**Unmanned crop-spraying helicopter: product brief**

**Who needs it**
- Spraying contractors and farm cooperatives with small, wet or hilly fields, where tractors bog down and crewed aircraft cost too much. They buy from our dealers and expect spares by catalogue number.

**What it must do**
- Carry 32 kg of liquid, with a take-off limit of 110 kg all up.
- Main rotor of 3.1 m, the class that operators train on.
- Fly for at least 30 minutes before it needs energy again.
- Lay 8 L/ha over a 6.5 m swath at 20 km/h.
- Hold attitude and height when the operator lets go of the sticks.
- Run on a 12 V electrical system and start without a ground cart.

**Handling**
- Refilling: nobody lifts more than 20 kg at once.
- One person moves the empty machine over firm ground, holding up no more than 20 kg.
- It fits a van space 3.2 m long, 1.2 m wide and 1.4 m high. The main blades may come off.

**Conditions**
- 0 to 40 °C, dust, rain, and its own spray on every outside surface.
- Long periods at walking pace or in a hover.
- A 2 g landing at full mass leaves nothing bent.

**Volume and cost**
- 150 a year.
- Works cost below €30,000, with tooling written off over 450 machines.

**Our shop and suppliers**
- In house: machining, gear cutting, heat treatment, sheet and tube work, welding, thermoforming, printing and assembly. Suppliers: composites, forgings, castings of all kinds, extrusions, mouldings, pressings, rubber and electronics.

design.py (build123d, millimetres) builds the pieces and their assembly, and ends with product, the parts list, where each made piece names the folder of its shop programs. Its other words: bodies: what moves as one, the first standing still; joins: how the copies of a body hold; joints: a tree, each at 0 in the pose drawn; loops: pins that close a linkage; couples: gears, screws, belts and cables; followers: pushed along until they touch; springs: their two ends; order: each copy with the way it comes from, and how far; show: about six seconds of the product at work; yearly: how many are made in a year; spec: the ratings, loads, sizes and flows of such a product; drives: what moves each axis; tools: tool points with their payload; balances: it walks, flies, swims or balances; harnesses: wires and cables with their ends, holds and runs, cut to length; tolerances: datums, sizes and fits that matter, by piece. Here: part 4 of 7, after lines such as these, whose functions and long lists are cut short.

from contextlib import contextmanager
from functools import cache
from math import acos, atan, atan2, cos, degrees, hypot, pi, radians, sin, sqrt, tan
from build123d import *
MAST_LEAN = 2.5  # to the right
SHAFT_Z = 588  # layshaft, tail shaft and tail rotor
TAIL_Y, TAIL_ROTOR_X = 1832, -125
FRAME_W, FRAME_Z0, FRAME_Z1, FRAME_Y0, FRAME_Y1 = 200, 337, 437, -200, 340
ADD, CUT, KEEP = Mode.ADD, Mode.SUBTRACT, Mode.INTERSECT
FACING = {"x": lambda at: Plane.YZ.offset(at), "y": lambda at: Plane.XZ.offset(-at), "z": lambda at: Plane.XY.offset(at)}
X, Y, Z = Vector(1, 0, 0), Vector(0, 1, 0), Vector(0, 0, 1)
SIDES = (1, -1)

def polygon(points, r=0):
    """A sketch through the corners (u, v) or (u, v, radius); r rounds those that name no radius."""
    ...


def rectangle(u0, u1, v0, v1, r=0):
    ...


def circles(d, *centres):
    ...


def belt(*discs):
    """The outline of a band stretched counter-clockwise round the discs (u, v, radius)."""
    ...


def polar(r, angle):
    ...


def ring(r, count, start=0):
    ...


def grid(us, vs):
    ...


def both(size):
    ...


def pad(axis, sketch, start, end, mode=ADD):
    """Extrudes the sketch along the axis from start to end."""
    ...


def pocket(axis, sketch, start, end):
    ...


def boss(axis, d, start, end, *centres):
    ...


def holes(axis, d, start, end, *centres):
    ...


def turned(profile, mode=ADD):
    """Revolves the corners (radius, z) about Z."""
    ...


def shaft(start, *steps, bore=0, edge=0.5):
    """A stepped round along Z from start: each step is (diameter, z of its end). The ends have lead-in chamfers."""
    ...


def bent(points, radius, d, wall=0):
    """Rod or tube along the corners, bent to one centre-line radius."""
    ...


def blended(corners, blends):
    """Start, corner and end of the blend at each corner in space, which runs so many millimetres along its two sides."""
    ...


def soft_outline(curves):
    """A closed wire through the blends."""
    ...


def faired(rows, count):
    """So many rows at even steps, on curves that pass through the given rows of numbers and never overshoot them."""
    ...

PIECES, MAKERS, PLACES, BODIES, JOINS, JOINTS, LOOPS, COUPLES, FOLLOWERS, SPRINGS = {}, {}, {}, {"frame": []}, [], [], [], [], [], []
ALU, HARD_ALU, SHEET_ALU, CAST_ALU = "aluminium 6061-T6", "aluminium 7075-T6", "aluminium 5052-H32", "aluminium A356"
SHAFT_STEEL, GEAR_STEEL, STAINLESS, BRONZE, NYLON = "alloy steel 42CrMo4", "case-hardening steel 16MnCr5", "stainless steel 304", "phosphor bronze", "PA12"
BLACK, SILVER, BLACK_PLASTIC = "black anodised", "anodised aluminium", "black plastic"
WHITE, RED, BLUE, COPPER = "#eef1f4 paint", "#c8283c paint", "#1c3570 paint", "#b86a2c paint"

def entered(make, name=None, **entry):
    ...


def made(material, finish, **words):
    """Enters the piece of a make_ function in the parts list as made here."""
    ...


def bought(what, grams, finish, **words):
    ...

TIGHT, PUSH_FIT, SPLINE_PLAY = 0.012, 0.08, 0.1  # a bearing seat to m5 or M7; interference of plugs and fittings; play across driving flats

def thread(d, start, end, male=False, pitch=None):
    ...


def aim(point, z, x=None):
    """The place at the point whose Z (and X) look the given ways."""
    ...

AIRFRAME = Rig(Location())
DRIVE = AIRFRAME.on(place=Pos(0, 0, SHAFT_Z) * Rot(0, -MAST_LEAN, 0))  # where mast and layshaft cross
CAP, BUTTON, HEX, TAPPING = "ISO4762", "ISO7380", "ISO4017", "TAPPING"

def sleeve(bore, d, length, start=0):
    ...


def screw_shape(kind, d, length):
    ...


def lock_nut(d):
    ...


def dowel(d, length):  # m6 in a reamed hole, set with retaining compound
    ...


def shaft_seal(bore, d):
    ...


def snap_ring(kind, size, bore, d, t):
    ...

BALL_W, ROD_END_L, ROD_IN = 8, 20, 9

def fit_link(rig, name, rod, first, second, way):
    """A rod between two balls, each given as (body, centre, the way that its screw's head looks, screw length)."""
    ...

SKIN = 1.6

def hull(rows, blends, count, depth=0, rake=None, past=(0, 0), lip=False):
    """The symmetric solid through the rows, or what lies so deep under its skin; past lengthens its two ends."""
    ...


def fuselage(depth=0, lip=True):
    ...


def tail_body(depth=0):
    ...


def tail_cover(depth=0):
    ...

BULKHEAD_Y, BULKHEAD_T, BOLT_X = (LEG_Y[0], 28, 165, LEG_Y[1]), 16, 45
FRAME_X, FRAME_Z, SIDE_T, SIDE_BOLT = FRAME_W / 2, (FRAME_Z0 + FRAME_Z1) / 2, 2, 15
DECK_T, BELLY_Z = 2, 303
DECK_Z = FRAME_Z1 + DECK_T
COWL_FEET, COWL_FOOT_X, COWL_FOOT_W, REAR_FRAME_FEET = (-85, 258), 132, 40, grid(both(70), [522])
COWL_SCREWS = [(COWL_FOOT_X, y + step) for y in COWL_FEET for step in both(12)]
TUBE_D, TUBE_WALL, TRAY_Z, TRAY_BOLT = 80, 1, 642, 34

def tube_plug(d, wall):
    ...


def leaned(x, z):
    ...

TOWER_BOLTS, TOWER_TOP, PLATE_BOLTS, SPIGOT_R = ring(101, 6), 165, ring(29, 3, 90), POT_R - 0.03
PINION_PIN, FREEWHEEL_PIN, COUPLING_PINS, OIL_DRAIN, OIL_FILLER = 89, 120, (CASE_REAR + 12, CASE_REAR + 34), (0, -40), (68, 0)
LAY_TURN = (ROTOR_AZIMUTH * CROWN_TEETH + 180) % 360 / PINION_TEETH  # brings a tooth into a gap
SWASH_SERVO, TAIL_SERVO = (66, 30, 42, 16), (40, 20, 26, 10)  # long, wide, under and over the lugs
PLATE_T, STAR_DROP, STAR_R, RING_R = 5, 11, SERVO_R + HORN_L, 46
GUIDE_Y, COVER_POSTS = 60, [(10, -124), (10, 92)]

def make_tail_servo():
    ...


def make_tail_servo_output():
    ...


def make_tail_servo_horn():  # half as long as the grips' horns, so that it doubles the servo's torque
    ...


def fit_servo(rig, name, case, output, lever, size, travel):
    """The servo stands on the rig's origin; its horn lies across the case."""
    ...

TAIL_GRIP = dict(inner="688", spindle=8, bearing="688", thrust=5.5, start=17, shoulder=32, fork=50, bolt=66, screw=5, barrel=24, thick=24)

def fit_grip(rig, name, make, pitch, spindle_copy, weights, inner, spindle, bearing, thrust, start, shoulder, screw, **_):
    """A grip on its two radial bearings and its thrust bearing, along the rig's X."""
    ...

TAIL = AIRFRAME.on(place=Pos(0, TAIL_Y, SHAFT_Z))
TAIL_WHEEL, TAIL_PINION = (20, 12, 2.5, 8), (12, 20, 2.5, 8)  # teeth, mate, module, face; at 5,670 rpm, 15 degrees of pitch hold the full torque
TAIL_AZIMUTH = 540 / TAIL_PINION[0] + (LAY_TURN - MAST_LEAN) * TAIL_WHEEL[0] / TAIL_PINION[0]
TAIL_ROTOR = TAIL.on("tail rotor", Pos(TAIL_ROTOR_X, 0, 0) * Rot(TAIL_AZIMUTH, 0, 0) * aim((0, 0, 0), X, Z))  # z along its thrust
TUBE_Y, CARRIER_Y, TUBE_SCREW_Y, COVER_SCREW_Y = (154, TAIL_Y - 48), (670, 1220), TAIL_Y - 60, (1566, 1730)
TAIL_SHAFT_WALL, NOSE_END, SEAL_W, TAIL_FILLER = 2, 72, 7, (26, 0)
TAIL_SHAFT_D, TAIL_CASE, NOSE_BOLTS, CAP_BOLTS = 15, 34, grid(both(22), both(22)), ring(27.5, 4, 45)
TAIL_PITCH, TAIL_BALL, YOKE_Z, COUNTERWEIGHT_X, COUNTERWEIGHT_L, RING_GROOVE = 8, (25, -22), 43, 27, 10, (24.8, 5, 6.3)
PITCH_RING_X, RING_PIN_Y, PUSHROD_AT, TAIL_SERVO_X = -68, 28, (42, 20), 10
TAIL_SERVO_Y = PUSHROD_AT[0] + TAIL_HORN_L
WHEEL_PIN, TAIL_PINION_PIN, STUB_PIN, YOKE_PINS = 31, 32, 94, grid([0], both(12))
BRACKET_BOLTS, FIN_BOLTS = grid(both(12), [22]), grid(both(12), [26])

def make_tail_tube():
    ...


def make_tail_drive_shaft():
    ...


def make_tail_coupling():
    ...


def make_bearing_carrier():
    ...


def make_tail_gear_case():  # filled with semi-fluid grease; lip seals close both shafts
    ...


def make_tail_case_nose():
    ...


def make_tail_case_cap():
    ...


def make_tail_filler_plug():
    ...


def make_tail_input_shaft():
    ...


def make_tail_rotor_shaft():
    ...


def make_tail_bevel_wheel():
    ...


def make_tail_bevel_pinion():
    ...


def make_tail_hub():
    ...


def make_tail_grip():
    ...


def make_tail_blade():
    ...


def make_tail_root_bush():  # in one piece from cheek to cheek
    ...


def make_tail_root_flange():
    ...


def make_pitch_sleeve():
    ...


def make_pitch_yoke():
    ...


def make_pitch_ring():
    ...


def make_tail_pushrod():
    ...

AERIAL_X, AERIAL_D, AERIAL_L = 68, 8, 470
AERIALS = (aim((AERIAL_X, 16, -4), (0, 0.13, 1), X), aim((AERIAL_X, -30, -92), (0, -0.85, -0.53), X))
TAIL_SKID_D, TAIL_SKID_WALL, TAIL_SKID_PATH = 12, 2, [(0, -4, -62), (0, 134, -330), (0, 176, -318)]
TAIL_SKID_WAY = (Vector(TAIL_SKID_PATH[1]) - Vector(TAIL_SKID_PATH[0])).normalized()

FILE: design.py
@made(NYLON, BLACK_PLASTIC)
def make_aerial_bracket():
    with BuildPart() as part:
        pad("z", rectangle(-19, 19, -24, 30, 6), -45, -33)
        pad("z", rectangle(-12, 12, -22, 17, 6), -84, -45)
        pad("x", polygon([(-36, -64), (10, -64), (10, -78), (-20, -98), (-36, -90)], 5), -12, AERIAL_X + 8)
        pocket("x", polygon([(-50, -72), (20, -72), (20, -110), (-50, -110)]), 14, AERIAL_X - 9)
        pad("x", polygon([(-6, -70), (22, -70), (29, 22), (9, 22)], 3), AERIAL_X - 7, AERIAL_X + 8)
        with Locations(AERIALS[1]):
            Cylinder(7.5, 28, align=(Align.CENTER, Align.CENTER, Align.MIN))
        with Locations(*AERIALS):
            Cylinder(AERIAL_D / 2 + 0.1, 40, align=(Align.CENTER, Align.CENTER, Align.MIN), mode=CUT)
        with Locations(aim(TAIL_SKID_PATH[0], TAIL_SKID_WAY)):
            Cylinder(6.1, 60, align=(Align.CENTER, Align.CENTER, Align.MIN), mode=CUT)
        holes("z", 4.5, -42, -33, *BRACKET_BOLTS)
        holes("z", 9, -90, -42, *BRACKET_BOLTS)
    return part.part


@bought("whip aerial 72 MHz, 470 long, with 12 V receiver in its foot", 35, "white plastic")
def make_aerial():
    return sleeve(0, AERIAL_D, AERIAL_L)


@bought("rubber end cap for 8 mm rod", 4, "black rubber", material="rubber EPDM")
def make_aerial_cap():
    with BuildPart() as part:
        shaft(-14, (17, 22), edge=3)
        holes("z", AERIAL_D - 0.3, -14, 0)
    return part.part


@made(ALU, BLACK)
def make_tail_skid():
    with BuildPart() as part:
        bent(TAIL_SKID_PATH, 2 * TAIL_SKID_D, TAIL_SKID_D, TAIL_SKID_WALL)
    return part.part

def fit_tail():
    rig, lay, out = TAIL, TAIL.on("layshaft", Rot(0, LAY_TURN - MAST_LEAN, 0)), TAIL.on("tail rotor", Rot(TAIL_AZIMUTH, 0, 0))
    line = AIRFRAME.on(place=Pos(0, 0, SHAFT_Z))
    turning, forward, across = DRIVE.on("layshaft", Rot(0, LAY_TURN, 0)), aim((0, 0, 0), -Y, Z), aim((0, 0, 0), X, Z)
    coupling = turning.put(make_tail_coupling, aim((0, 0, 0), Y, Z), Y * 260)
    turning.put(dowel(4, 30), Pos(0, COUPLING_PINS[0], -15), Z * 40, press=[coupling, "Layshaft-1"])
    tube = line.put(make_tail_tube, aim((0, 0, 0), Y, X), Y * 180, clamp=["Tail mount-1", "Tail mount-2"])
    AIRFRAME.screws(CAP, 5, 30, Z, *[(57, y, 604) for y in BULKHEAD_Y[2:]])
    for former in (make_rear_frame, make_top_cover_stay, make_front_former, make_middle_former, make_rear_former, make_front_cover_former, make_rear_cover_former):
        AIRFRAME.put(former, way=Y * 1350, glue=tube)
    AIRFRAME.screws(TAPPING, 4.2, 16, -Z, *[(x, y, FRAME_Z1) for x, y in REAR_FRAME_FEET])
    with rig.aside("tail drive", Y * 1700):
        nose = rig.put(make_tail_case_nose, forward)
        with rig.aside("tail input shaft", Y * 80):
            stub = lay.put(make_tail_input_shaft, forward)
            rig.bearing("6901", (0, -38, 0), -Y, Y * 40, "layshaft", {"press": stub}, press=nose)
        rig.bearing("6901", (0, -NOSE_END, 0), Y, Y * -50, "layshaft", {"press": stub}, press=nose)
        rig.put(shaft_seal(12, 24), aim((0, -NOSE_END, 0), -Y), Y * -40, press=nose)
        wheel = lay.put(make_tail_bevel_wheel, forward, Y * 40)
        lay.put(dowel(4, 20), Pos(0, -WHEEL_PIN, -10), Z * 30, press=[wheel, stub])
        case = rig.put(make_tail_gear_case, way=Y * 50)
        rig.screws(CAP, 4, 16, -Y, *[(x, -52, z) for x, z in NOSE_BOLTS])
        rig.bearing("6901", (-TAIL_CASE, 0, 0), X, X * -20, "tail rotor", {"press": "Tail rotor shaft-1"}, press=case)
        with rig.aside("tail rotor shaft", X * 180):
            output = out.put(make_tail_rotor_shaft, across)
            pinion = out.put(make_tail_bevel_pinion, across, X * 40)
            out.put(dowel(4, 20), Pos(TAIL_PINION_PIN, 0, -10), Z * 30, press=[pinion, output])
        with rig.aside("tail case cap", X * 30):
            cap = rig.put(make_tail_case_cap, across)
            rig.bearing("6901", (37, 0, 0), X, X * -20, "tail rotor", {"press": output}, press=cap)
        rig.screws(BUTTON, 4, 12, X, *[(TAIL_CASE + 4, y, z) for y, z in CAP_BOLTS])
        rig.put(shaft_seal(12, 24), aim((-TAIL_CASE, 0, 0), -X), X * -110, press=case)
        rig.put(make_tail_filler_plug, Pos(*TAIL_FILLER, 33), Z * 15)
        long = turning.put(make_tail_drive_shaft, aim((0, 0, 0), Y, Z), Y * -40)
        lay.put(dowel(4, 16), Pos(0, -STUB_PIN, -8), Z * 30, press=[long, stub])
        for k, y in enumerate(CARRIER_Y[::-1]):
            with rig.aside(f"shaft support {k + 1}", Y * -y):
                carrier = line.put(make_bearing_carrier, aim((0, y, 0), Y, X))
                line.bearing("6802", (0, y + 2, 0), Y, Y * 15, "layshaft", {"glue": long}, glue=carrier)
    turning.put(dowel(4, 30), Pos(0, COUPLING_PINS[1], -15), Z * 40, press=[coupling, long])
    for way in (X, -X, Z, -Z):
        line.screws(BUTTON, 5, 10, way, Y * TUBE_SCREW_Y + way * (TUBE_D / 2))
    for way in (X, -X):
        line.screws(TAPPING, 4.2, 13, way, *[Y * y + way * (TUBE_D / 2) for y in CARRIER_Y])
    rig.joint("tail rotor", "hinge", "tail rotor", (0, 0, 0), -X)
    COUPLES.append({"follows": "tail rotor", "drive": "layshaft", "ratio": TAIL_WHEEL[0] / TAIL_PINION[0], "between": [pinion, wheel]})
    fit_servo(rig.on(place=Pos(TAIL_SERVO_X, TAIL_SERVO_Y, 0) * Rot(0, 0, 180)), "tail servo", make_tail_servo, make_tail_servo_output, make_tail_servo_horn, TAIL_SERVO, 31)
    fit_link(rig, "tail pushrod", make_tail_pushrod, ("tail servo", (TAIL_SERVO_X, *PUSHROD_AT), Z, 12), ("tail pitch", (PITCH_RING_X, *PUSHROD_AT), Z, 0), Z * 40)


def fit_tail_rotor():
    rig, ring_rig, yoke = TAIL, TAIL.on("tail pitch"), TAIL_ROTOR.on("tail pitch yoke")
    with rig.aside("tail pitch slider", X * -90):
        pitch_ring = ring_rig.put(make_pitch_ring, Pos(PITCH_RING_X, 0, 0))
        ring_rig.bearing("6802", (PITCH_RING_X, 0, 0), X, X * 20, yoke.body, {"press": "Pitch sleeve-1"}, press=pitch_ring)
        ring_rig.put(snap_ring("SB", 24, 21.4, RING_GROOVE[0], 1.2), aim((PITCH_RING_X + RING_GROOVE[1], 0, 0), X), X * 10)
        sleeve_copy = yoke.put(make_pitch_sleeve, way=Z * 40)
        ring_rig.put(dowel(5, 50), aim((PITCH_RING_X - 4, RING_PIN_Y, 0), X), X * 20, press=pitch_ring)
        yoke.put(make_pitch_yoke, Pos(0, 0, YOKE_Z), Z * -30, press=sleeve_copy)
    TAIL_ROTOR.joint("tail pitch", "slide", yoke.body, (0, 0, YOKE_Z), Z, range=[-7, 7])
    rig.on(yoke.body).joint("tail pitch ring", "hinge", ring_rig.body, (PITCH_RING_X, 0, 0), X)
    LOOPS.append({"between": ["frame", ring_rig.body], "type": "slot", "at": rig.point(PITCH_RING_X, RING_PIN_Y, 0), "axis": [0, 1, 0], "along": [1, 0, 0]})
    ring_rig.screws(CAP, 4, 14, Z, (PITCH_RING_X, PUSHROD_AT[0], PUSHROD_AT[1] + BALL_W / 2))
    with rig.aside("tail hub", X * -70):
        hub = TAIL_ROTOR.put(make_tail_hub, aim((0, 0, 0), X, Z))
        for x, y in YOKE_PINS:
            TAIL_ROTOR.put(dowel(3, 45), Pos(x, y, 2), Z * 15, press=hub)
    TAIL_ROTOR.put(dowel(4, 30), aim((0, -15, -4), Y), Y * 40, press=[hub, "Tail rotor shaft-1"])
    for k, turn in (("A", 0), ("B", 180)):
        half = TAIL_ROTOR.on(place=Rot(0, 0, turn))
        grip = fit_grip(half, "tail blade pitch " + k, make_tail_grip, 0, hub, (Z, -Z), **TAIL_GRIP)
        fit_link(half, "tail link " + k, None, (yoke.body, (*TAIL_BALL, YOKE_Z), -Y, 16), (grip.body, (*TAIL_BALL, 0), -Y, 16), Y * -30)
        with grip.aside("tail blade " + k, X * 40):
            root = grip.on(place=Pos(TAIL_GRIP["bolt"], 0, 0))
            blade = root.put(make_tail_blade)
            bush = root.put(make_tail_root_bush, way=Z * 20, glue=blade)
            root.put(make_tail_root_flange, way=Z * -10, glue=bush)
        grip.bolt(5, TAIL_GRIP["thick"], -Z, (TAIL_GRIP["bolt"], 0, -TAIL_GRIP["thick"] / 2))
    bracket = rig.put(make_aerial_bracket, way=Z * -70)
    rig.screws(CAP, 4, 16, -Z, *[(x, y, -42) for x, y in BRACKET_BOLTS])
    rig.put(make_tail_skid, way=TAIL_SKID_WAY * 60, glue=bracket)
    for place in AERIALS:
        socket = rig.on(place=place)
        socket.put(make_aerial_cap, Pos(0, 0, AERIAL_L), Z * 25, press=socket.put(make_aerial, way=Z * 45, glue=bracket))


# ---------------------------------------------------------------- radiator, guards and covers

GLUE_GAP, SEAM, INTAKE_Y = 0.2, 0.3, -706
COWL_TRIM = [(-830, 478), (-405, 480), (-270, 463, 60), (100, 461), (578, 480, 10), (746, 640), (746, 720), (612, 720, 12), (596, 739), (477, 754), (317, 770), (165, 778.5), (120, 782), (60, 778),
             (-108, 768), (-170, 762.5), (-257, 748.5), (-385, 721), (-520, 677), (-630, 632), (INTAKE_Y, 599, 11), (INTAKE_Y, 640), (-830, 640)]
CHIN_HALF = [(58, -726, 60), (97, -700, 60), (114, -665, 150), (160, -520, 400), (197, -404, 20), (170, -360)]  # the opening under the nose, cut from below so that its lip is blunt
COWL_CHIN = [(0, -734, 150), *CHIN_HALF, *[(-p[0], *p[1:]) for p in CHIN_HALF[::-1]]]
COWL_SLIT = [(-654, 578, 3.5), (-622, 559, 6), (-396, 612, 3.5), (-400, 625, 3.5)]
COWL_DUCT = [(-100, 701, 5), (-76, 667, 8), (-44, 667, 8), (-4, 699, 5)]
COWL_VENT = [(150, 750, 3.5), (477, 684, 8), (548, 730, 5)]
COWL_GILL = [(498, 499, 3.5), (564, 499, 4), (660, 594, 3.5)]
TOP_HALF = [(104, -345), (123, -345), (127, -257), (131, -108), (131, 60), (125, 165), (96, 317), (69, 477), (52, 592, 8)]
TOP_PLAN = [(84, -212, 8), (84, -345), *TOP_HALF[1:], *[(-p[0], *p[1:]) for p in TOP_HALF[:0:-1]], (-84, -345), (-84, -212, 8)]
MAST_HOLE, FILLER_Y, PANEL_Y, REAR_POST_Y = (-10, 0), 230, 372, 562
TOP_SCREWS = [(-124, 822), (92, 837), (REAR_POST_Y, 754.5)]  # y, height of the skin
TAIL_BODY_Y, FORMER_Y, FORMER_T = (590, 1545), (604, 1042, 1536), 12
TAIL_COVER_TRIM = [(1472, 500), (1472, 566), (1544, 646), (1544, 670), (1796, 670), (1796, 636, 6.5), (1868, 636, 6.5), (1868, 670), (1990, 670), (1990, 530), (1872, 530), (1872, 546, 6.5),
                   (1798, 546, 6.5), (1798, 500)]
TAIL_COVER_SCREWS = grid(COVER_SCREW_Y, [SHAFT_Z])
TAIL_ROTOR_WINDOW = [(TAIL_Y - 20, SHAFT_Z - 19), (TAIL_Y + 34, SHAFT_Z - 19), (TAIL_Y + 54, SHAFT_Z + 10), (TAIL_Y + 54, SHAFT_Z + 29), (TAIL_Y - 20, SHAFT_Z + 29)]
# Each cowl stands on two feet, and is held at its nose, its upper edge and its tail; three latches tie it to the other.
UPPER_FIXING, REAR_FIXING, NOSE_FIXING, DUCT_GRILLE_SCREWS, VENT_SCREWS = (-106, 750), (478, 672), (-530, 530), ((-56, 652), (-12, 667)), ((130, 752), (556, 731))
YOKE_Y, YOKE_SCREWS, REAR_FRAME_Y, GRILLE_HOLE = -101, (-4, 20), 470, 3.2
GROMMET_HOLE, GNSS_Y, GNSS_Z, GNSS_LEAD = 10, 1015, 650, 28


def handed(side):
    if side < 0:
        mirror(about=Plane.YZ, mode=Mode.REPLACE)


@cache
def fuselage_shell():
    return fuselage() - fuselage(SKIN)


def on_skin(at, side=1):
    """The place on the fuselage's flank at (y, z), with its Z looking out."""
    point, out = max(fuselage().find_intersection_points(Axis((0, *at), X)), key=lambda hit: hit[0].X)
    return aim((side * point.X, point.Y, point.Z), (side * out.X, out.Y, out.Z))


def plug_at(place, d, start, end):
    return Solid.make_cylinder(d / 2, end - start).moved(place * Pos(0, 0, start))


COWL_HOLES = [(UPPER_FIXING, GROMMET_HOLE), (REAR_FIXING, GROMMET_HOLE), *[(at, GRILLE_HOLE) for at in DUCT_GRILLE_SCREWS + VENT_SCREWS]]


def intake_slot():
    return rectangle(-50, 50, INTAKE_Y - 1, INTAKE_Y + 16, 3.1)


@cache
def cowl():
    with BuildPart() as part:
        add(fuselage_shell())
        pad("x", polygon(COWL_TRIM) - [polygon(window) for window in (COWL_SLIT, COWL_DUCT, COWL_VENT, COWL_GILL)], SEAM, 320, KEEP)
        pocket("z", intake_slot(), 590, 640)
        pocket("z", polygon(COWL_CHIN), 460, 496)
        add([plug_at(on_skin(at), d, -5, 2) for at, d in COWL_HOLES], mode=CUT)
    return part.part


def mirrored(shape, side=-1):
    with BuildPart() as part:
        add(shape)
        handed(side)
    return part.part


@made("ABS", WHITE)
def make_left_cowl():
    return cowl()


@made("ABS", WHITE)
def make_right_cowl():
    return mirrored(cowl())


def cowl_foot(k, side):
    x, y, half = COWL_FOOT_X, COWL_FEET[k], COWL_FOOT_W / 2
    with BuildPart() as part:
        pad("y", polygon([(x, 464), (200, 464), (200, 500), (x + 18, 500), (x, 476)]), y - half, y + half)
        add(fuselage(SKIN + GLUE_GAP), mode=KEEP)
        pad("y", polygon([(x - 8, DECK_Z), (x + 6, DECK_Z), (x + 6, 478), (x - 8, 466, 6)]), y - half, y + half)
        pocket("y", polygon([(x + 6, 478), (x + 20, 496), (x + 20, 530), (x, 530), (x, 478)]), y - half + 4, y + half - 4)
        holes("z", 3.4, DECK_Z, DECK_Z + 16, *COWL_SCREWS[2 * k:2 * k + 2])
        handed(side)
    return part.part


def nose_foot(side):
    y, z = NOSE_FIXING
    with BuildPart() as part:
        pad("x", rectangle(y - 25, y + 25, z - 16, z + 16, 8), 150, 260)
        add(grille_back(), mode=CUT)
        boss("x", 16, RADIATOR_X + STAY_T, 260, NOSE_FIXING)
        add(fuselage(SKIN + GLUE_GAP), mode=KEEP)
        holes("x", 3.4, RADIATOR_X, RADIATOR_X + 20, NOSE_FIXING)
        handed(side)
    return part.part


@made(NYLON, BLACK_PLASTIC)
def make_left_nose_foot():
    return nose_foot(1)


@made(NYLON, BLACK_PLASTIC)
def make_right_nose_foot():
    return nose_foot(-1)


def grommet_seats(at):
    """Bosses for the screws of both cowls' grommets."""
    for place in (on_skin(at, s) for s in SIDES):
        add(plug_at(place, 14, -24, -6))
        add(plug_at(place, 3.4, -21, -5), mode=CUT)


@made(NYLON, BLACK_PLASTIC)
def make_cowl_yoke():
    (x0, z0), (x1, z1) = (leaned(x, TOWER_TOP) for x in (-22, 38))
    with BuildPart() as part:
        pad("y", polygon([(-162, 727), (162, 727), (162, 738), (x1, z1), (x0, z0), (-162, 738)]), YOKE_Y - 7, YOKE_Y + 7)
        pocket("y", polygon([(-150, 720), (150, 720), (x1, z1 - 17), (x0, z0 - 17)]), YOKE_Y - 7, YOKE_Y + 7)
        grommet_seats(UPPER_FIXING)
        add([plug_at(DRIVE.frame * Pos(x, YOKE_Y, TOWER_TOP), 3.4, -14, 1) for x in YOKE_SCREWS], mode=CUT)
    return part.part


@made(NYLON, BLACK_PLASTIC)
def make_rear_frame():  # holds the cowls' tails, and hangs the deck's overhang from the tail tube
    half, y = [(44, SHAFT_Z - 44, 20), (76, SHAFT_Z - 10), (76, 606, 10), (126, 656), (124, 672), (36, 638, 30)], REAR_FRAME_Y
    with BuildPart() as part:
        add(former(polygon(half + [(-p[0], *p[1:]) for p in half[::-1]]), y))
        for x, foot in REAR_FRAME_FEET:
            pad("x", polygon([(y - 6, 600), (y - 6, 578), (foot - 8, DECK_Z + 16), (foot - 8, DECK_Z), (foot + 7, DECK_Z), (foot + 7, DECK_Z + 16), (y + 6, 600)]), x - 6, x + 6)
        grommet_seats(REAR_FIXING)
        holes("z", 3.4, DECK_Z, DECK_Z + 16, *REAR_FRAME_FEET)
    return part.part


def grille_screw():  # without thread lock, which would craze the ABS
    return entered(lambda: screw_shape(BUTTON, 3, 10), "Button screw M3x10", bought=BUTTON + " M3x10")


@made(NYLON, BLACK_PLASTIC)
def make_left_front_cowl_foot():
    return cowl_foot(0, 1)


@made(NYLON, BLACK_PLASTIC)
def make_left_rear_cowl_foot():
    return cowl_foot(1, 1)


@made(NYLON, BLACK_PLASTIC)
def make_right_front_cowl_foot():
    return cowl_foot(0, -1)


@made(NYLON, BLACK_PLASTIC)
def make_right_rear_cowl_foot():
    return cowl_foot(1, -1)


# A grille's outline and its slots
VENT_GRILLE = ([(123, 757), (123, 747), (176, 739), (479, 679), (563, 727), (563, 735)],
               [[(y0, z0), (y1, z1), (y1 + 4, z1 + 3.5), (y0, z0 + 3.5)] for y0, z0, y1, z1 in ((215, 739, 474, 692), (275, 736, 486, 702), (340, 733, 500, 711), (410, 730, 514, 720))])
DUCT_GRILLE = ([(-100, 705), (-100, 692), (-79, 662), (-56, 645), (-5, 663), (0, 703)], [[(-76, z), (-42, z), (-42, z + 4), (-76, z + 4)] for z in (676, 688)])
GRILLE_BACK = SKIN + GLUE_GAP + 2


def grille_back():
    return fuselage(GRILLE_BACK, False)


def slotted(outline, slots):
    return polygon(outline, 2) - [polygon(slot, 0.8) for slot in slots]


def grille_front(sketch):
    with BuildPart() as part:
        pad("x", sketch, 60, 320)
        add(fuselage(SKIN + GLUE_GAP), mode=KEEP)
    return part.part


def grille(pattern, side, screws=()):
    """A slotted panel behind one of the cowl's windows."""
    with BuildPart() as part:
        add(grille_front(slotted(*pattern)))
        add([grille_back(), *(plug_at(on_skin(at), GRILLE_HOLE, -6, 0) for at in screws)], mode=CUT)
        handed(side)
    return part.part


SLIT_DUCT, SLIT_GLUE = [(-665, 579.5), (-623, 553), (-390, 607), (-394, 628.5)], 0.05  # its rim is bedded on the cowl all round
SLIT_BACK, SLIT_SLOTS = [(105, -680), (218, -380)], 5  # its back wall in plan


def slit_place(side):
    """Along the slit, as it runs outward and upward."""
    return Pos(side * 160, -530, 590) * Rot(0, 0, -side * 20) * Rot(10, 0, 0)


def slit_duct(side):
    """The well behind the slit; its slotted back wall keeps chaff off the engine."""
    def outboard(by):
        (x0, y0), (x1, y1) = SLIT_BACK
        return polygon([(x0 + by, y0), (x1 + by, y1), (320, y1), (320, y0)])

    with BuildPart() as room:
        pad("x", polygon([(-654, 578), (-622, 556), (-394, 609), (-398, 625)], 2), 60, 320)
        pad("z", outboard(-6), 500, 700, KEEP)
    with BuildPart() as part:
        pad("x", polygon(SLIT_DUCT, 3), 60, 320)
        pad("z", outboard(-8), 500, 700, KEEP)
        add(fuselage(SKIN + SLIT_GLUE), mode=KEEP)
        add(room.part, mode=CUT)
        for k in range(SLIT_SLOTS):
            y, z = -615 + 42 * k, 573 + 8.4 * k
            pocket("x", polygon([(y, z), (y + 32, z + 6.4), (y + 32, z + 12.4), (y, z + 6)], 1.5), 60, 320)
    with BuildPart() as straight:
        add(part.part.moved(slit_place(1).inverse()))
        handed(side)
    return straight.part


@made(NYLON, BLACK_PLASTIC)
def make_left_slit_duct():
    return slit_duct(1)


@made(NYLON, BLACK_PLASTIC)
def make_right_slit_duct():
    return slit_duct(-1)


@made("ABS", BLACK_PLASTIC)
def make_left_vent_grille():
    return grille(VENT_GRILLE, 1, VENT_SCREWS)


@made("ABS", BLACK_PLASTIC)
def make_right_vent_grille():
    return grille(VENT_GRILLE, -1, VENT_SCREWS)


@made(NYLON, BLACK_PLASTIC)
def make_left_duct_grille():
    return grille(DUCT_GRILLE, 1, DUCT_GRILLE_SCREWS)


@made(NYLON, BLACK_PLASTIC)
def make_right_duct_grille():
    return grille(DUCT_GRILLE, -1, DUCT_GRILLE_SCREWS)


def top_cover_windows():
    return [circles(168, MAST_HOLE), circles(72, (0, FILLER_Y)), circles(24, (0, PANEL_Y)), circles(GROMMET_HOLE, *[(0, y) for y, _ in TOP_SCREWS])]


@made("ABS", RED)
def make_top_cover():
    with BuildPart() as part:
        add(fuselage_shell())
        pad("z", polygon(TOP_PLAN) - top_cover_windows(), 700, 860, KEEP)
    return part.part


@bought("rubber grommet for a 10 mm hole, with 5 mm sleeve", 2, "black rubber", material="rubber EPDM")
def make_cover_grommet():
    with BuildPart() as part:
        turned([(2.6, -6), (4.8, -6), (5.8, -3), (5.8, -2), (4.8, -2), (4.8, 0.4), (7.5, 0.4), (7.5, 2.5), (6, 4.5), (2.6, 4.5)])
    return part.part


def post_length(height):
    return round(height - 6 - SHAFT_Z - TOWER_TOP - PLATE_T)


def cover_post(height):
    length = post_length(height)
    with BuildPart() as part:
        shaft(0, (12, length))
        for z in (0, length - 11):
            holes("z", 5, z, z + 11)
    return part.part


@made(ALU, BLACK)
def make_front_cover_post():
    return cover_post(TOP_SCREWS[0][1])


@made(ALU, BLACK)
def make_rear_cover_post():
    return cover_post(TOP_SCREWS[1][1])


@cache
def tail_body_half():
    with BuildPart() as part:
        add(tail_body())
        add(tail_body(SKIN), mode=CUT)
        pad("x", rectangle(*TAIL_BODY_Y, 400, 700), SEAM, 100, KEEP)
        holes("x", 9.5, 0, 100, *grid(CARRIER_Y, [SHAFT_Z]))  # for the screws that free the tail drive
    return part.part


@made("ABS", WHITE)
def make_left_tail_body():
    with BuildPart() as part:
        add(tail_body_half())
        holes("z", 11, 620, GNSS_Z, (GNSS_LEAD, GNSS_Y))
    return part.part


@made("ABS", WHITE)
def make_right_tail_body():
    return mirrored(tail_body_half())


WARNING = "self-adhesive laminated film label 400 x 40, STAND CLEAR UNTIL ROTOR STOPS"


def warning_label(side):
    """A film on the flank of the tail's fairing, clear of the cowl and of the screws that free the tail drive."""
    with BuildPart() as part:
        pad("x", rectangle(780, 1180, 545, 585, 4), 20, 100)
        add(tail_body(-GLUE_GAP - 0.3), mode=KEEP)
        add(tail_body(-GLUE_GAP), mode=CUT)
        handed(side)
    return part.part


@bought(WARNING, 6, "red plastic")
def make_left_warning_label():
    return warning_label(1)


@bought(WARNING, 6, "red plastic")
def make_right_warning_label():
    return warning_label(-1)


def tail_cover_windows(side):
    return [circles(GROMMET_HOLE, *TAIL_COVER_SCREWS)] + [polygon(TAIL_ROTOR_WINDOW, 10)] * (side < 0)


def tail_cover_half(side):
    with BuildPart() as part:
        add(tail_cover())
        add(tail_cover(SKIN), mode=CUT)
        pad("x", polygon(TAIL_COVER_TRIM) - tail_cover_windows(side), SEAM, 100, KEEP)
        handed(side)
    return part.part


@made("ABS", BLUE)
def make_left_tail_cover():
    return tail_cover_half(1)


@made("ABS", BLUE)
def make_right_tail_cover():
    return tail_cover_half(-1)


def former(outline, y):
    """A ring between the tail tube and its fairing, with a way for cables under the tube"""
    with BuildPart() as part:
        pad("y", outline - circles(TUBE_D + 0.3, (0, SHAFT_Z)) - rectangle(-14, 14, 470, SHAFT_Z - 30), y - FORMER_T / 2, y + FORMER_T / 2)
        if y in COVER_SCREW_Y:
            holes("x", 3.4, -60, 60, (y, SHAFT_Z))
    return part.part


def body_former(y):
    rear = FACING["y"](y + FORMER_T / 2)
    return former(rear.to_local_coords(section(tail_body(SKIN + GLUE_GAP), rear, mode=Mode.PRIVATE)), y)


@made("ABS", BLACK_PLASTIC)
def make_front_former():
    return body_former(FORMER_Y[0])


@made("ABS", BLACK_PLASTIC)
def make_middle_former():
    return body_former(FORMER_Y[1])


@made("ABS", BLACK_PLASTIC)
def make_rear_former():
    return body_former(FORMER_Y[2])


TAIL_SCREW_X = (43.5, 47.5)


def cover_former(k):
    return former(rectangle(-TAIL_SCREW_X[k], TAIL_SCREW_X[k], SHAFT_Z - 44, SHAFT_Z + 44, 26), COVER_SCREW_Y[k])


@made("ABS", BLACK_PLASTIC)
def make_front_cover_former():
    return cover_former(0)


@made("ABS", BLACK_PLASTIC)
def make_rear_cover_former():
    return cover_former(1)


@made("ABS", BLACK_PLASTIC)
def make_top_cover_stay():
    top = TOP_SCREWS[2][1] - 6
    half = [(46, SHAFT_Z - 44, 26), (46, SHAFT_Z + 36, 26), (12, SHAFT_Z + 70, 30), (7, top, 0)]
    with BuildPart() as part:
        add(former(polygon(half + [(-x, z, r) for x, z, r in half[::-1]]), REAR_POST_Y))
        holes("z", 3.4, top - 14, top, (0, REAR_POST_Y))
    return part.part


# Height, leading edge, trailing edge, half thickness
FIN = ((630, 1584, 1868, 31), (646, 1590, 1862, 28), (668, 1640, 1842, 24), (700, 1694, 1850, 21), (770, 1802, 1902, 16), (826, 1890, 1952, 12), (836, 1920, 1961, 9))


def fin(depth=0, rows=FIN):
    sections = []
    for z, lead, trail, half in faired(rows, 14):
        lead, trail, half = lead + 4 * depth, trail - depth, half - depth
        side = [(0.3 * half, lead), (0.9 * half, lead + 0.35 * (trail - lead)), (half, trail - 0.2 * (trail - lead)), (0.7 * half, trail)]
        sections.append(soft_outline(blended([Vector(x, y, z) for x, y in side + [(-x, y) for x, y in side[::-1]]], (8, 60, 30, 5, 5, 30, 60, 8))))
    return Solid.make_loft(sections)


@made(NYLON, RED)
def make_fin():
    seat = SHAFT_Z + 33
    with BuildPart() as part:
        add(fin())
        add(fin(2, ((620, *FIN[0][1:]), *FIN[1:5], (815, 1873, 1942, 13))), mode=CUT)
        add(tail_cover(-0.6), mode=CUT)
        pad("x", polygon([(1802, seat), (1865, seat), (1865, seat + 5), (1836, seat + 5), (1836, 660), (1802, 660)]), -19, 19)
        pad("x", rectangle(1802, 1812, 652, 664), -24, 24)
        holes("z", 4.5, seat, seat + 5, *[(x, TAIL_Y + y) for x, y in FIN_BOLTS])
        holes("z", 8, seat + 5, 690, *[(x, TAIL_Y + y) for x, y in FIN_BOLTS])
    return part.part


RADIATOR = AIRFRAME.on(place=Pos(0, -545, 650) * Rot(20, 0, 0))  # its upper face
RADIATOR_X, RADIATOR_Y, RADIATOR_T, STAY_T = FRAME_X + SIDE_T, 135, 30, 3
RADIATOR_TANK_Y, RETURN_X, WATER_PUMP_BOLT = 120, 82, 32
WATER_PUMP = RADIATOR.on(place=Pos(0, -RADIATOR_TANK_Y, -RADIATOR_T))
RADIATOR_SIDE, DUCT_SCREWS = [(-50, -15), (50, -15)], grid(both(64), both(122))
RADIATOR_THREADS = [thread(5, (s * RADIATOR_X, y, z), (s * (RADIATOR_X - 10), y, z)) for s in SIDES for y, z in RADIATOR_SIDE]
RADIATOR_THREADS += [thread(5, (x, y, 0), (x, y, -12)) for x, y in DUCT_SCREWS] + [thread(5, (x, -RADIATOR_TANK_Y, -RADIATOR_T), (x, -RADIATOR_TANK_Y, -20)) for x in both(WATER_PUMP_BOLT)]


@bought("brazed aluminium radiator 270 x 204 x 30 with cap and overflow", 1150, "dark grey paint", threads=RADIATOR_THREADS)
def make_radiator():
    with BuildPart() as part:
        pad("x", rectangle(-RADIATOR_Y, RADIATOR_Y, -RADIATOR_T, 0, 4), -RADIATOR_X, RADIATOR_X)
        for k in range(15):
            pocket("z", rectangle(-88 + 12 * k, -80 + 12 * k, -105, 105), -RADIATOR_T, 0)
        boss("y", 10, RADIATOR_Y, RADIATOR_Y + 12, *grid(both(RETURN_X), [-RADIATOR_T / 2]))
        for t in RADIATOR_THREADS:
            add(Solid.make_cylinder(2.5, (Vector(t["to"]) - Vector(t["from"])).length, Plane(t["from"], z_dir=Vector(t["to"]) - Vector(t["from"]))), mode=CUT)
    return part.part


STAY_HOLES = [tuple(RADIATOR.point(0, y, z)[1:]) for y, z in RADIATOR_SIDE]
FRONT_SCREWS = [(BULKHEAD_Y[0], FRAME_Z + z) for z in both(SIDE_BOLT)]
GUARD_X, GUARD_T, RELAY_SCREW = 204, 4, (-559, 582)
RELAY = AIRFRAME.on(place=Pos(RADIATOR_X, *RELAY_SCREW))


@made(SHEET_ALU, BLACK)
def make_radiator_stay():
    (y0, z0), (y1, z1) = STAY_HOLES
    with BuildPart() as part:
        pad("x", polygon([(-155, 360), (-155, 418), (-400, 432, 30), (-465, 480, 30), (y1 + 10, z1 + 16), (y0 - 20, z0 + 5), (-512, 455, 40), (-420, 392, 40), (-220, 378, 20), (-205, 360)], 6), 0, STAY_T)
        pocket("x", polygon([(-498, 520), (y1 - 8, z1 - 18), (y0 + 24, z0 - 10)], 6), 0, STAY_T)
        holes("x", 5.5, 0, STAY_T, *STAY_HOLES, RELAY_SCREW)
        holes("x", 4.5, 0, STAY_T, NOSE_FIXING)
        holes("x", 6.6, 0, STAY_T, *FRONT_SCREWS)
    return part.part


@bought("flanged coolant pump 12 V 20 W with thermostat and two 10 mm outlets", 240, BLACK_PLASTIC)
def make_coolant_pump():
    with BuildPart() as part:
        boss("z", 50, -66, 0)
        pad("z", belt((-WATER_PUMP_BOLT, 0, 8), (WATER_PUMP_BOLT, 0, 8)), -4, 0)
        boss("y", 10, 0, 36, *grid(both(12), [-52]))
        holes("z", 5.5, -4, 0, *grid(both(WATER_PUMP_BOLT), [0]))
    return part.part


@bought("sealed starter relay 12 V 40 A with 30 A fuse, coil socket and two 6.3 blades", 45, BLACK_PLASTIC)
def make_starter_relay():
    with BuildPart() as part:
        pad("x", rectangle(-14, 14, -38, -10, 2), -28, 0)
        pad("x", rectangle(-8, 8, -12, 8, 2), -2, 0)
        holes("x", 5.5, -2, 0)
    return part.part


@made(SHEET_ALU, BLACK)
def make_muffler_guard():
    with BuildPart() as part:
        pad("x", polygon([(-158, 360), (-158, 418), (-394, 422), (-312, 254, 24), (-226, 250), (-244, 360)], 8), 0, GUARD_T)
        pocket("x", polygon([(-352, 398), (-288, 398), (-256, 276), (-296, 278)], 11), 0, GUARD_T)
        holes("x", 6.6, 0, GUARD_T, *FRONT_SCREWS)
    return part.part


@made(ALU, BLACK)
def make_guard_spacer():
    return sleeve(8, 14, GUARD_X - RADIATOR_X - STAY_T)


# Over the radiator's face. Rows: y, height of the middle, half-width and height of the floor's edge and of the rail's two shoulders, and half-width of its foot.
DUCT = ((-182, 25, 60, 24.5, 76, 25, 88, 24, 100), (-155, 29, 68, 28, 79, 30, 93, 29, 106), (-125, 24, 75, 23, 83, 33, 99, 33, 113), (-70, 22, 80, 21.5, 89, 35, 105, 34, 122),
        (40, 22, 87, 21.5, 96, 37, 112, 36, 132), (125, 30, 91, 24, 100, 42, 116, 40, 137), (185, 45, 87, 37, 97, 50, 113, 47, 137), (240, 53, 80, 45, 90, 59, 107, 55, 133),
        (272, 58, 74, 52, 84, 63, 101, 58, 129), (304, 71, 54, 69, 77, 66, 95, 59, 125), (338, 70, 50, 68, 72, 65, 89, 58, 120), (374, 60, 46, 58, 66, 55, 84, 49, 114),
        (396, 43, 44, 41, 63, 39, 81, 35, 109), (412, 25, 42, 24, 60, 22, 78, 19, 104))
DUCT_BLENDS = (30, 8, 7, 14, 2, 2, 2)
DUCT_RIM, DUCT_ENDS, DUCT_WALL = 18.5, (-157, 402), 2
DUCT_WINDOW, DUCT_RIBS, SCALLOP_Y = [(-72, -128), (72, -128), (86, 168), (-86, 168)], (-54, -18, 18, 54), 142
DUCT_MOUTH = [[(-31, 256), (31, 256), (29, 302), (-29, 302)], *([(s * 36, 256), (s * 76, 248), (s * 68, 298), (s * 34, 302)][::s] for s in SIDES)]
DEFLECTOR_SCREWS = grid(both(36), [13])


@cache
def trough(depth=0):
    return hull([(*row, 4, row[-1] - 10, -8, -10) for row in DUCT], DUCT_BLENDS, 36, depth, past=(depth, depth))


def intake_windows():
    y = DUCT_WINDOW[2][1]
    teeth = [corner for u in DUCT_RIBS[::-1] for corner in ((u + 8, y, 9), (u + 1.5, SCALLOP_Y, 0), (u - 1.5, SCALLOP_Y, 0), (u - 8, y, 9))]  # the ramp runs out into the ribs
    return [polygon(DUCT_WINDOW[:3] + teeth + DUCT_WINDOW[3:], 6.1)] + [polygon(window, 5) for window in DUCT_MOUTH]


@made("ABS", BLACK_PLASTIC)
def make_radiator_intake():
    with BuildPart() as part:
        add(trough())
        add(trough(DUCT_WALL), mode=CUT)
        pad("z", rectangle(-150, 150, *DUCT_ENDS) - intake_windows(), DUCT_RIM, 90, KEEP)
    return part.part


@made(NYLON, BLACK_PLASTIC)
def make_intake_louvre():
    frame, room = (polygon([(x + by * x / abs(x), y + by * y / abs(y)) for x, y in DUCT_WINDOW], 6 + by) for by in (3.5, 0.5))
    with BuildPart() as part:
        pad("z", frame - room, 0, 60)
        pad("z", frame - rectangle(-100, 100, -115, 115), 0, 4)
        for x in DUCT_RIBS:
            pad("x", rectangle(-130, 170, 0, 60), x - 1.2, x + 1.2)
        add(trough(DUCT_WALL + GLUE_GAP), mode=KEEP)
        for x in DUCT_RIBS:
            pad("x", polygon([(-126, 16), (SCALLOP_Y - 1, 16), (SCALLOP_Y - 1, 33), (40, 29, 300), (-126, 24, 3)]), x - 1.2, x + 1.2)
        holes("z", 5.5, 0, 4, *DUCT_SCREWS)
        holes("y", 4.5, -133, -127, *DEFLECTOR_SCREWS)
    return part.part


# Apron, neck and vane. Rows: height, y of the middle, half-width and y of the corner, and of the wing's edge.
DEFLECTOR = ((586, -735, 78, -714, 98, -692), (606, -729, 78, -711, 98, -699), (620, -722, 78, -709, 97, -704), (630, -722, 78, -709, 96, -700), (645, -731, 79, -715, 95, -677),
             (672, -754, 80, -736, 92, -705), (694, -772, 80, -753, 88, -738))
DEFLECTOR_T = 3
DEFLECTOR_PLACE = Pos(0, -720, 628) * Rot(-40, 0, 0)  # along its vane


@made(NYLON, BLACK_PLASTIC)
def make_nose_deflector():
    sections, back = [], DUCT_WINDOW[0][1] - 3.5
    for z, middle, x, y, wing, edge in faired(DEFLECTOR, 18):
        front = [(0, middle - 4), (x, y), (wing, edge)]
        rear = [(wing - DEFLECTOR_T, edge + 1), (x - DEFLECTOR_T, y + 1.2 * DEFLECTOR_T), (0, middle - 4 + 1.4 * DEFLECTOR_T)]
        half = front + rear
        sections.append(soft_outline(blended([Vector(u, v, z) for u, v in half + [(-u, v) for u, v in half[-2:0:-1]]], (120, 14, 1, 1, 12, 120, 12, 1, 1, 14))))
    with BuildPart() as level:
        add(Solid.make_loft(sections))
        add(fuselage(-0.8, False), mode=CUT)
    with BuildPart() as sloped:
        add(level.part.moved(RADIATOR.frame.inverse()))
        for x, z in DEFLECTOR_SCREWS:
            pad("x", polygon([(back, z - 5), (back, z + 5), (DUCT_ENDS[0] - 0.5, z + 5), (DUCT_ENDS[0] - 0.5, 33), (-170, 37), (-172.5, 29), (-161, z - 5)]), x - 5, x + 5)
        holes("y", 3.4, back - 15, back, *DEFLECTOR_SCREWS)
    with BuildPart() as part:
        add(sloped.part.moved(DEFLECTOR_PLACE.inverse() * RADIATOR.frame))
    return part.part


LATCH, KEEPER_X, LATCH_SLOPE = "rubber draw latch 36 x 20 with keeper", -10, 3.2


def latch_foot(side):
    pad("z", rectangle(*sorted((3 * side, 18 * side)), -10, 10, 3), -2, 3)
    pocket("y", polygon([(0, 0), (20 * side, -20 * tan(radians(LATCH_SLOPE))), (20 * side, -3), (0, -3)]), -10, 10)


@bought(LATCH, 6, "black rubber", material="rubber EPDM")
def make_cowl_latch():  # its eye is stretched over the keeper's knob
    with BuildPart() as part:
        latch_foot(1)
        pad("z", belt((KEEPER_X, 0, 7), (11, 0, 6)), 3, 7)
        holes("z", 6, 3, 7, (KEEPER_X, 0))
    return part.part


@bought(LATCH, 2, BLACK_PLASTIC, material="PA66")
def make_latch_keeper():
    with BuildPart() as part:
        latch_foot(-1)
        boss("z", 6, 3, 7, (KEEPER_X, 0))
        boss("z", 9, 7, 9, (KEEPER_X, 0))
    return part.part


def latch_place(y, up, side):
    """The place on the seam at y, on its upper (1) or lower (-1) side, that lays the foot on this side's skin."""
    point, out = max(fuselage().find_intersection_points(Axis((-KEEPER_X, y, 0), Z)), key=lambda hit: up * hit[0].Z)
    point, out = (Vector(side * v.X, v.Y, v.Z) for v in (point, out))
    foot = aim(point + out * 0.08, out, X - out * out.X)
    return foot * Rot(0, -side * LATCH_SLOPE, 0) * Pos(side * KEEPER_X, 0, -KEEPER_X * tan(radians(LATCH_SLOPE)))


def fit_front():
    rig = AIRFRAME
    with rig.aside("radiator", Y * -330):
        RADIATOR.put(make_radiator)
        for s in SIDES:
            rig.put(make_radiator_stay, Pos(s * (RADIATOR_X + STAY_T / 2) - STAY_T / 2, 0, 0), X * s * 20)
            rig.screws(BUTTON, 5, 10, X * s, *[(s * (RADIATOR_X + STAY_T), *p) for p in STAY_HOLES])
        RELAY.put(make_starter_relay, way=X * -20)
        RELAY.screws(CAP, 5, 16, X, (STAY_T, 0, 0), grip=STAY_T + 2)
        WATER_PUMP.put(make_coolant_pump, way=Z * -20)
        WATER_PUMP.screws(CAP, 5, 12, -Z, *[(x, 0, -4) for x in both(WATER_PUMP_BOLT)])
    for s in SIDES:
        for p in FRONT_SCREWS:
            rig.put(make_guard_spacer, aim((s * GUARD_X, *p), X * -s), X * s * 20)
        rig.put(make_muffler_guard, Pos(s * (GUARD_X + GUARD_T / 2) - GUARD_T / 2, 0, 0), X * s * 20)
        rig.screws(CAP, 6, 120, X * s, *[(s * (GUARD_X + GUARD_T), *p) for p in FRONT_SCREWS])

def fit_covers():
    rig = AIRFRAME
    for s, body, label, cover in ((1, make_left_tail_body, make_left_warning_label, make_left_tail_cover), (-1, make_right_tail_body, make_right_warning_label, make_right_tail_cover)):
        fairing = rig.put(body, way=X * s * 70, glue=["Front former-1", "Middle former-1", "Rear former-1"])
        rig.put(label, way=X * s * 20, glue=fairing)
        grommets = [Vector(s * (x + 6), *at) for x, at in zip(TAIL_SCREW_X, TAIL_COVER_SCREWS)]
        with rig.aside(cover.piece.lower(), X * s * 70):
            shell = rig.put(cover)
            rig.step([rig.copy(make_cover_grommet, aim(at, X * s), snap=shell) for at in grommets], X * s * 15)
        rig.screws(TAPPING, 4.2, 22, X * s, *[at + X * s * 4.5 for at in grommets])
    rig.put(make_fin, way=Z * 60)
    rig.screws(CAP, 4, 12, Z, *[(x, TAIL_Y + y, SHAFT_Z + 38) for x, y in FIN_BOLTS], sunk=36)
    fit_tail_rotor()
    saddle = rig.put(make_antenna_saddle, way=Z * 50, glue=["Left tail body-1", "Right tail body-1"])
    rig.put(make_satellite_antenna, Pos(0, GNSS_Y, GNSS_Z), Z * 20, glue=saddle)
    cowls = []
    for s, shell, duct, *fittings in ((1, make_left_cowl, make_left_slit_duct, make_left_front_cowl_foot, make_left_rear_cowl_foot, make_left_nose_foot, make_left_vent_grille, make_left_duct_grille),
                                      (-1, make_right_cowl, make_right_slit_duct, make_right_front_cowl_foot, make_right_rear_cowl_foot, make_right_nose_foot, make_right_vent_grille,
                                       make_right_duct_grille)):
        fixings = [rig.on(place=on_skin(at, s)) for at in (UPPER_FIXING, REAR_FIXING)]
        with rig.aside(shell.piece.lower(), X * s * 250):
            cowls.append(rig.put(shell))
            rig.put(duct, slit_place(s), X * s * -40, glue=cowls[-1])
            for fitting in fittings:
                rig.put(fitting, way=X * s * -40, glue=cowls[-1])
            for spot in (rig.on(place=on_skin(at, s)) for at in VENT_SCREWS + DUCT_GRILLE_SCREWS):
                spot.put(grille_screw(), Pos(0, 0, 0.07), Z * 13)
                spot.put(lock_nut(3), aim((0, 0, -GRILLE_BACK - 0.22), -Z), Z * -8)
            for fixing in fixings:
                fixing.put(make_cover_grommet, way=Z * 15, snap=cowls[-1])
        rig.screws(TAPPING, 4.2, 16, -Z, *[(s * x, y, FRAME_Z1) for x, y in COWL_SCREWS])
        rig.screws(TAPPING, 4.2, 16, X * -s, (s * RADIATOR_X, *NOSE_FIXING))  # reached through the opening under the nose
        for fixing in fixings:
            fixing.screws(TAPPING, 4.2, 22, Z, (0, 0, 4.5))
    for y, up in ((-754, -1), (-750, 1), (719, 1)):
        latch = rig.copy(make_cowl_latch, latch_place(y, up, 1), glue=cowls[0])
        rig.step([latch, rig.copy(make_latch_keeper, latch_place(y, up, -1), glue=cowls[1], snap=latch)], Z * 20 * up)
    with rig.aside("radiator intake", Z * 80):
        intake = RADIATOR.put(make_radiator_intake)
        RADIATOR.put(make_intake_louvre, way=Z * -50, glue=intake)
        RADIATOR.put(make_nose_deflector, RADIATOR.frame.inverse() * DEFLECTOR_PLACE, Y * -60)
        RADIATOR.screws(TAPPING, 4.2, 16, Y, *[(x, DUCT_WINDOW[0][1] - 0.5, z) for x, z in DEFLECTOR_SCREWS])
    RADIATOR.screws(BUTTON, 5, 12, Z, *[(x, y, 4) for x, y in DUCT_SCREWS])


def fit_top_cover():
    posts = [DRIVE.on(place=Pos(x, y, TOWER_TOP + PLATE_T + post_length(z) + 6)) for (x, y), (_, z) in zip(COVER_POSTS, TOP_SCREWS)] + [AIRFRAME.on(place=Pos(0, *TOP_SCREWS[2]))]
    with AIRFRAME.aside("top cover", Z * 260):
        cover = AIRFRAME.put(make_top_cover)
        for post in posts:
            post.put(make_cover_grommet, way=Z * 15, snap=cover)
        AIRFRAME.put(make_control_panel, PANEL, Z * 30, glue=cover)
    for post, size in zip(posts, ((BUTTON, 5, 20), (BUTTON, 5, 20), (TAPPING, 4.2, 22))):
        post.screws(*size, Z, (0, 0, 4.5))


# ---------------------------------------------------------------- sprayer

TANK_X, TANK_Y, TANK_Z, TANK_WALL, NECK_D = 345, 45, 313, 3, 140
SPRAYER = AIRFRAME.on(place=Pos(0, TANK_Y, 0))  # its right side is its left side turned half round
BAR_W, BAR_WALL, RAIL_H, BEAM_Y = 20, 2, 40, 180
BEAM_Z = BELLY_Z - RAIL_H - BAR_W / 2
CRADLE_Z = BEAM_Z + 1.5 * BAR_W
HINGE_X, NOZZLE_X, BOOM_D, BOOM_WALL = 372, 717, 14, 2
HOOP_D, HOOP_WALL, HOOP_BEND, HOOP_Y = 16, 1.5, 40, 135
HOOP_HALF = [(400, HOOP_Y, CRADLE_Z + HOOP_D / 2), (232, HOOP_Y, CRADLE_Z + HOOP_D / 2), (232, HOOP_Y, 625), (275, 82, 790)]
HOOP_PATH = HOOP_HALF + [(x, -y, z) for x, y, z in HOOP_HALF[::-1]]
BOOM_RISE, STOP_BOLTS, BRAKE_T = 15, grid((-58, -78), [0]), 2.3  # the friction washers are squeezed from 3
BOOM_PATH = [*[(x, 0, z) for x, z in (polar(-32, BOOM_RISE), polar(330, BOOM_RISE))], (NOZZLE_X - HINGE_X - 4, 0, -4)]
BOOM_AT, BOOM_DROP = Pos(HINGE_X, -BEAM_Y - BAR_W / 2 - BRAKE_T - BOOM_D / 2, BEAM_Z), Vector(BOOM_PATH[1]) - Vector(BOOM_PATH[2])
BOOM_TIP = aim(BOOM_PATH[2], BOOM_DROP, Y.cross(BOOM_DROP))
PUMP_Y, PUMP_BOLTS, PUMP_CASE_BOLTS, PUMP_PLATE_Z = -25, grid(both(BOLT_X), both(75)), grid(both(104), both(84)), BELLY_Z - RAIL_H
PUMP_PORT, PUMP_INLET, PUMP_OUTLET = 66, (0, -100, -19), (0, -100, -37)
PUMP_PORT_Y = TANK_Y + PUMP_Y + PUMP_PORT
RAIL_BOLTS = [y - TANK_Y for y in BULKHEAD_Y[1:3]]
# Height, half-width, half-length, how square the corners are, how far the middle lies inboard
TANK = ((0, 72, 103, 2.7, 16), (10, 83, 118, 2.8, 17), (35, 99, 134, 2.8, 15), (105, 123, 154, 2.8, 5), (190, 131, 160, 2.8, 0), (270, 129, 158, 2.8, 0), (305, 116, 136, 2.5, 0), (328, 90, 98, 2.1, 0),
        (340, 65, 65, 2, 0))
LEVEL_MARKS = range(60, 280, 20)
NECK_TOP, SUMP, TANK_COLOUR = 368, (44, 64, 24), "#e4dfb4 plastic"
CAP_D, CAP_H = 154, 19
LOCK_AT, LOCK_PIN, LOCK_DEPTH, LOCK_STROKE = (-20, -11), 6, 4, 6  # (x, z) of the dimple in the sump's end wall, which the lock's pin enters
PUMP_X, PUMP_CASE_H, PUMP_CASE_WALL = 76, 88, 2.2
PUMPS = [Pos(x, PUMP_Y, PUMP_PLATE_Z - 2) for x in both(PUMP_X)]
PUMP_FEET, SPRAY_BOARD, SPRAY_BOARD_SCREWS = grid([0], both(30)), (56, 80), grid(both(23), both(35))


def box_tube(axis, w, h, start, end):
    pad(axis, rectangle(-w / 2, w / 2, -h / 2, h / 2) - rectangle(BAR_WALL - w / 2, w / 2 - BAR_WALL, BAR_WALL - h / 2, h / 2 - BAR_WALL), start, end)


SLEEVE_HOLE, RAIL_SLEEVES = 10.2, [*both(BEAM_Y), *(PUMP_Y + y for _, y in PUMP_BOLTS[:2])]
BEAM_BOLTS, HINGE_BOLTS = [*both(BOLT_X), *both(TANK_X), 0], [HINGE_X, *(HINGE_X + x for x, _ in STOP_BOLTS)]


def fit_sleeves(rig, tube, high, out, *points):
    """Sleeves that are bonded in at the points and keep the bolts from crushing a box tube so high"""
    long = high - BAR_WALL
    make = entered(lambda: sleeve(6.4, 10, long), f"Crush sleeve {long}", bought=f"spacer sleeve 6.4 x 10 x {long}", material="aluminium", finish=BLACK, grams=round(long / 8, 1))
    rig.step([rig.copy(make, aim(p, -out), glue=tube) for p in points], out * (high + 2))


@made(ALU, BLACK)
def make_belly_rail():
    with BuildPart() as part:
        box_tube("y", BAR_W, RAIL_H, -BEAM_Y - 12, BEAM_Y + 12)
        holes("z", 6.6, -20, 20, *grid([0], RAIL_SLEEVES + RAIL_BOLTS))
        holes("z", SLEEVE_HOLE, 0, 20, *grid([0], RAIL_SLEEVES))
        holes("z", 11, -20, 0, *grid([0], RAIL_BOLTS))
    return part.part


@made(ALU, BLACK)
def make_sprayer_beam():
    with BuildPart() as part:
        box_tube("x", BAR_W, BAR_W, -TANK_X - 14, HINGE_X + 14)
        holes("z", 6.6, 0, 10, *grid(BEAM_BOLTS, [0]))
        holes("z", SLEEVE_HOLE, -10, 0, *grid(BEAM_BOLTS, [0]))
        holes("y", 6.2, -10, 0, *grid(HINGE_BOLTS, [0]))
        holes("y", SLEEVE_HOLE, 0, 10, *grid(HINGE_BOLTS, [0]))
    return part.part


@made(ALU, SILVER)
def make_cradle_rail():
    with BuildPart() as part:
        box_tube("y", BAR_W, BAR_W, -BEAM_Y - 9.5, BEAM_Y + 9.5)
        holes("z", 6.6, -10, 10, *grid([0], [*both(BEAM_Y), *both(HOOP_Y), *both(SOCKET_BOLT)]))
        holes("z", SLEEVE_HOLE, 0, 10, *grid([0], both(BEAM_Y)))
        holes("z", SLEEVE_HOLE, -10, 0, *grid([0], both(HOOP_Y) + both(SOCKET_BOLT)))
    return part.part


SOCKET_BOLT, OUTLET_X = 78, -26


@made(ALU, SILVER)
def make_tank_hoop():
    with BuildPart() as part:
        bent(HOOP_PATH, HOOP_BEND, HOOP_D, HOOP_WALL)
        holes("z", 6.6, CRADLE_Z - 1, CRADLE_Z + 20, *grid([TANK_X], both(HOOP_Y)))
    return part.part


@bought("ribbed tube plug for 16 x 1.5 tube", 1, BLACK_PLASTIC, material="LDPE")
def make_hoop_plug():
    return tube_plug(HOOP_D, HOOP_WALL)


LOCK_D, LOCK_FACE = 12, SUMP[1] + 14


@made(NYLON, "dark grey plastic")
def make_tank_socket():
    x, y, deep = SUMP
    top = TANK_Z - CRADLE_Z
    floor, lock = top - deep - 1, (LOCK_AT[0], top + LOCK_AT[1])
    with BuildPart() as part:
        pad("z", rectangle(-x - 4, x + 4, -y - 4, y + 4, 24), 0, top)
        pad("z", rectangle(-10, 10, -SOCKET_BOLT - 9, SOCKET_BOLT + 9, 5), 0, 6)
        boss("z", 29, -22, 0, (OUTLET_X, 0))
        boss("x", 9, OUTLET_X - 32, OUTLET_X, (0, -15))
        boss("y", LOCK_D + 8, y, LOCK_FACE, lock)
        pocket("z", rectangle(-x - 0.6, x + 0.6, -y - 0.6, y + 0.6, 20.6), floor, top)
        with Locations((OUTLET_X, 0)):  # the bore's mouth leads the valve's O-ring in at 18 degrees
            add(Solid.revolve(polygon([(0, -19), (11.5, -19), (11.5, floor - 3), (12.5, floor), (0, floor)]).moved(Plane.XZ.location).face(), 360, Axis.Z), mode=CUT)
        holes("x", 5, OUTLET_X - 32, OUTLET_X, (0, -15))
        holes("y", LOCK_D - PUSH_FIT, y - 2, LOCK_FACE, lock)
        boss("z", 5, -20, -4, (OUTLET_X, 0))  # lifts the poppet of the tank's valve
        holes("z", 6.6, 0, 6, *grid([0], both(SOCKET_BOLT)))
    return part.part


TANK_LOCK = "sprung index plunger with 6 mm pin and 6 mm stroke, knurled to press into a 12 mm hole"


@bought(TANK_LOCK, 9, "steel", material=STAINLESS)
def make_tank_lock_body():
    with BuildPart() as part:
        shaft(-13, (LOCK_D, 0), (15, 6), bore=LOCK_PIN + 0.1, edge=0.3)
        holes("z", 9, -10, -8 + LOCK_STROKE)
    return part.part


@bought(TANK_LOCK, 8, BLACK_PLASTIC, material=STAINLESS)
def make_tank_lock_pin():
    with BuildPart() as part:
        shaft(SUMP[1] - LOCK_FACE - LOCK_DEPTH + 0.3, (LOCK_PIN, -10), (8.8, -8), (LOCK_PIN, 6), (10, 14), (18, 20), edge=0.6)
    return part.part


def tank_belly(wall):
    sections, rows = [], faired(TANK, 22)
    for k, (z, x, y, n, inboard) in enumerate(rows):
        a, b = rows[max(k - 1, 0)], rows[min(k + 1, len(rows) - 1)]
        x, y = (size - wall * hypot(1, (b[i] - a[i]) / (b[0] - a[0])) for i, size in ((1, x), (2, y)))
        reach = lambda u, v: (abs(u) ** n + abs(v) ** n) ** (-1 / n)
        sections.append(Wire([Edge.make_spline([Vector(x * u * reach(u, v) - inboard, y * v * reach(u, v), z) for u, v in ring(1, 24)], periodic=True, parameters=list(range(25)))]))
    return Solid.make_loft(sections)


def fill_limit(s):
    """The letters of MAX over the top level mark, as they read from this end of the tank."""
    m = polygon([(-8, 0), (-5, 0), (-5, 9), (0, 3), (5, 9), (5, 0), (8, 0), (8, 14), (5, 14), (0, 8), (-5, 14), (-8, 14)])
    a = polygon([(-8, 0), (-4.6, 0), (-3.3, 3), (3.3, 3), (4.6, 0), (8, 0), (1.8, 14), (-1.8, 14)]) - polygon([(-2.2, 6), (2.2, 6), (0, 11)])
    x = polygon([(-8, 0), (-4.2, 0), (0, 4.8), (4.2, 0), (8, 0), (1.9, 7), (8, 14), (4.2, 14), (0, 9.2), (-4.2, 14), (-8, 14), (-1.9, 7)])
    return [Pos(s * at, LEVEL_MARKS[-1] + 8) * letter for at, letter in ((20, m), (0, a), (-20, x))]
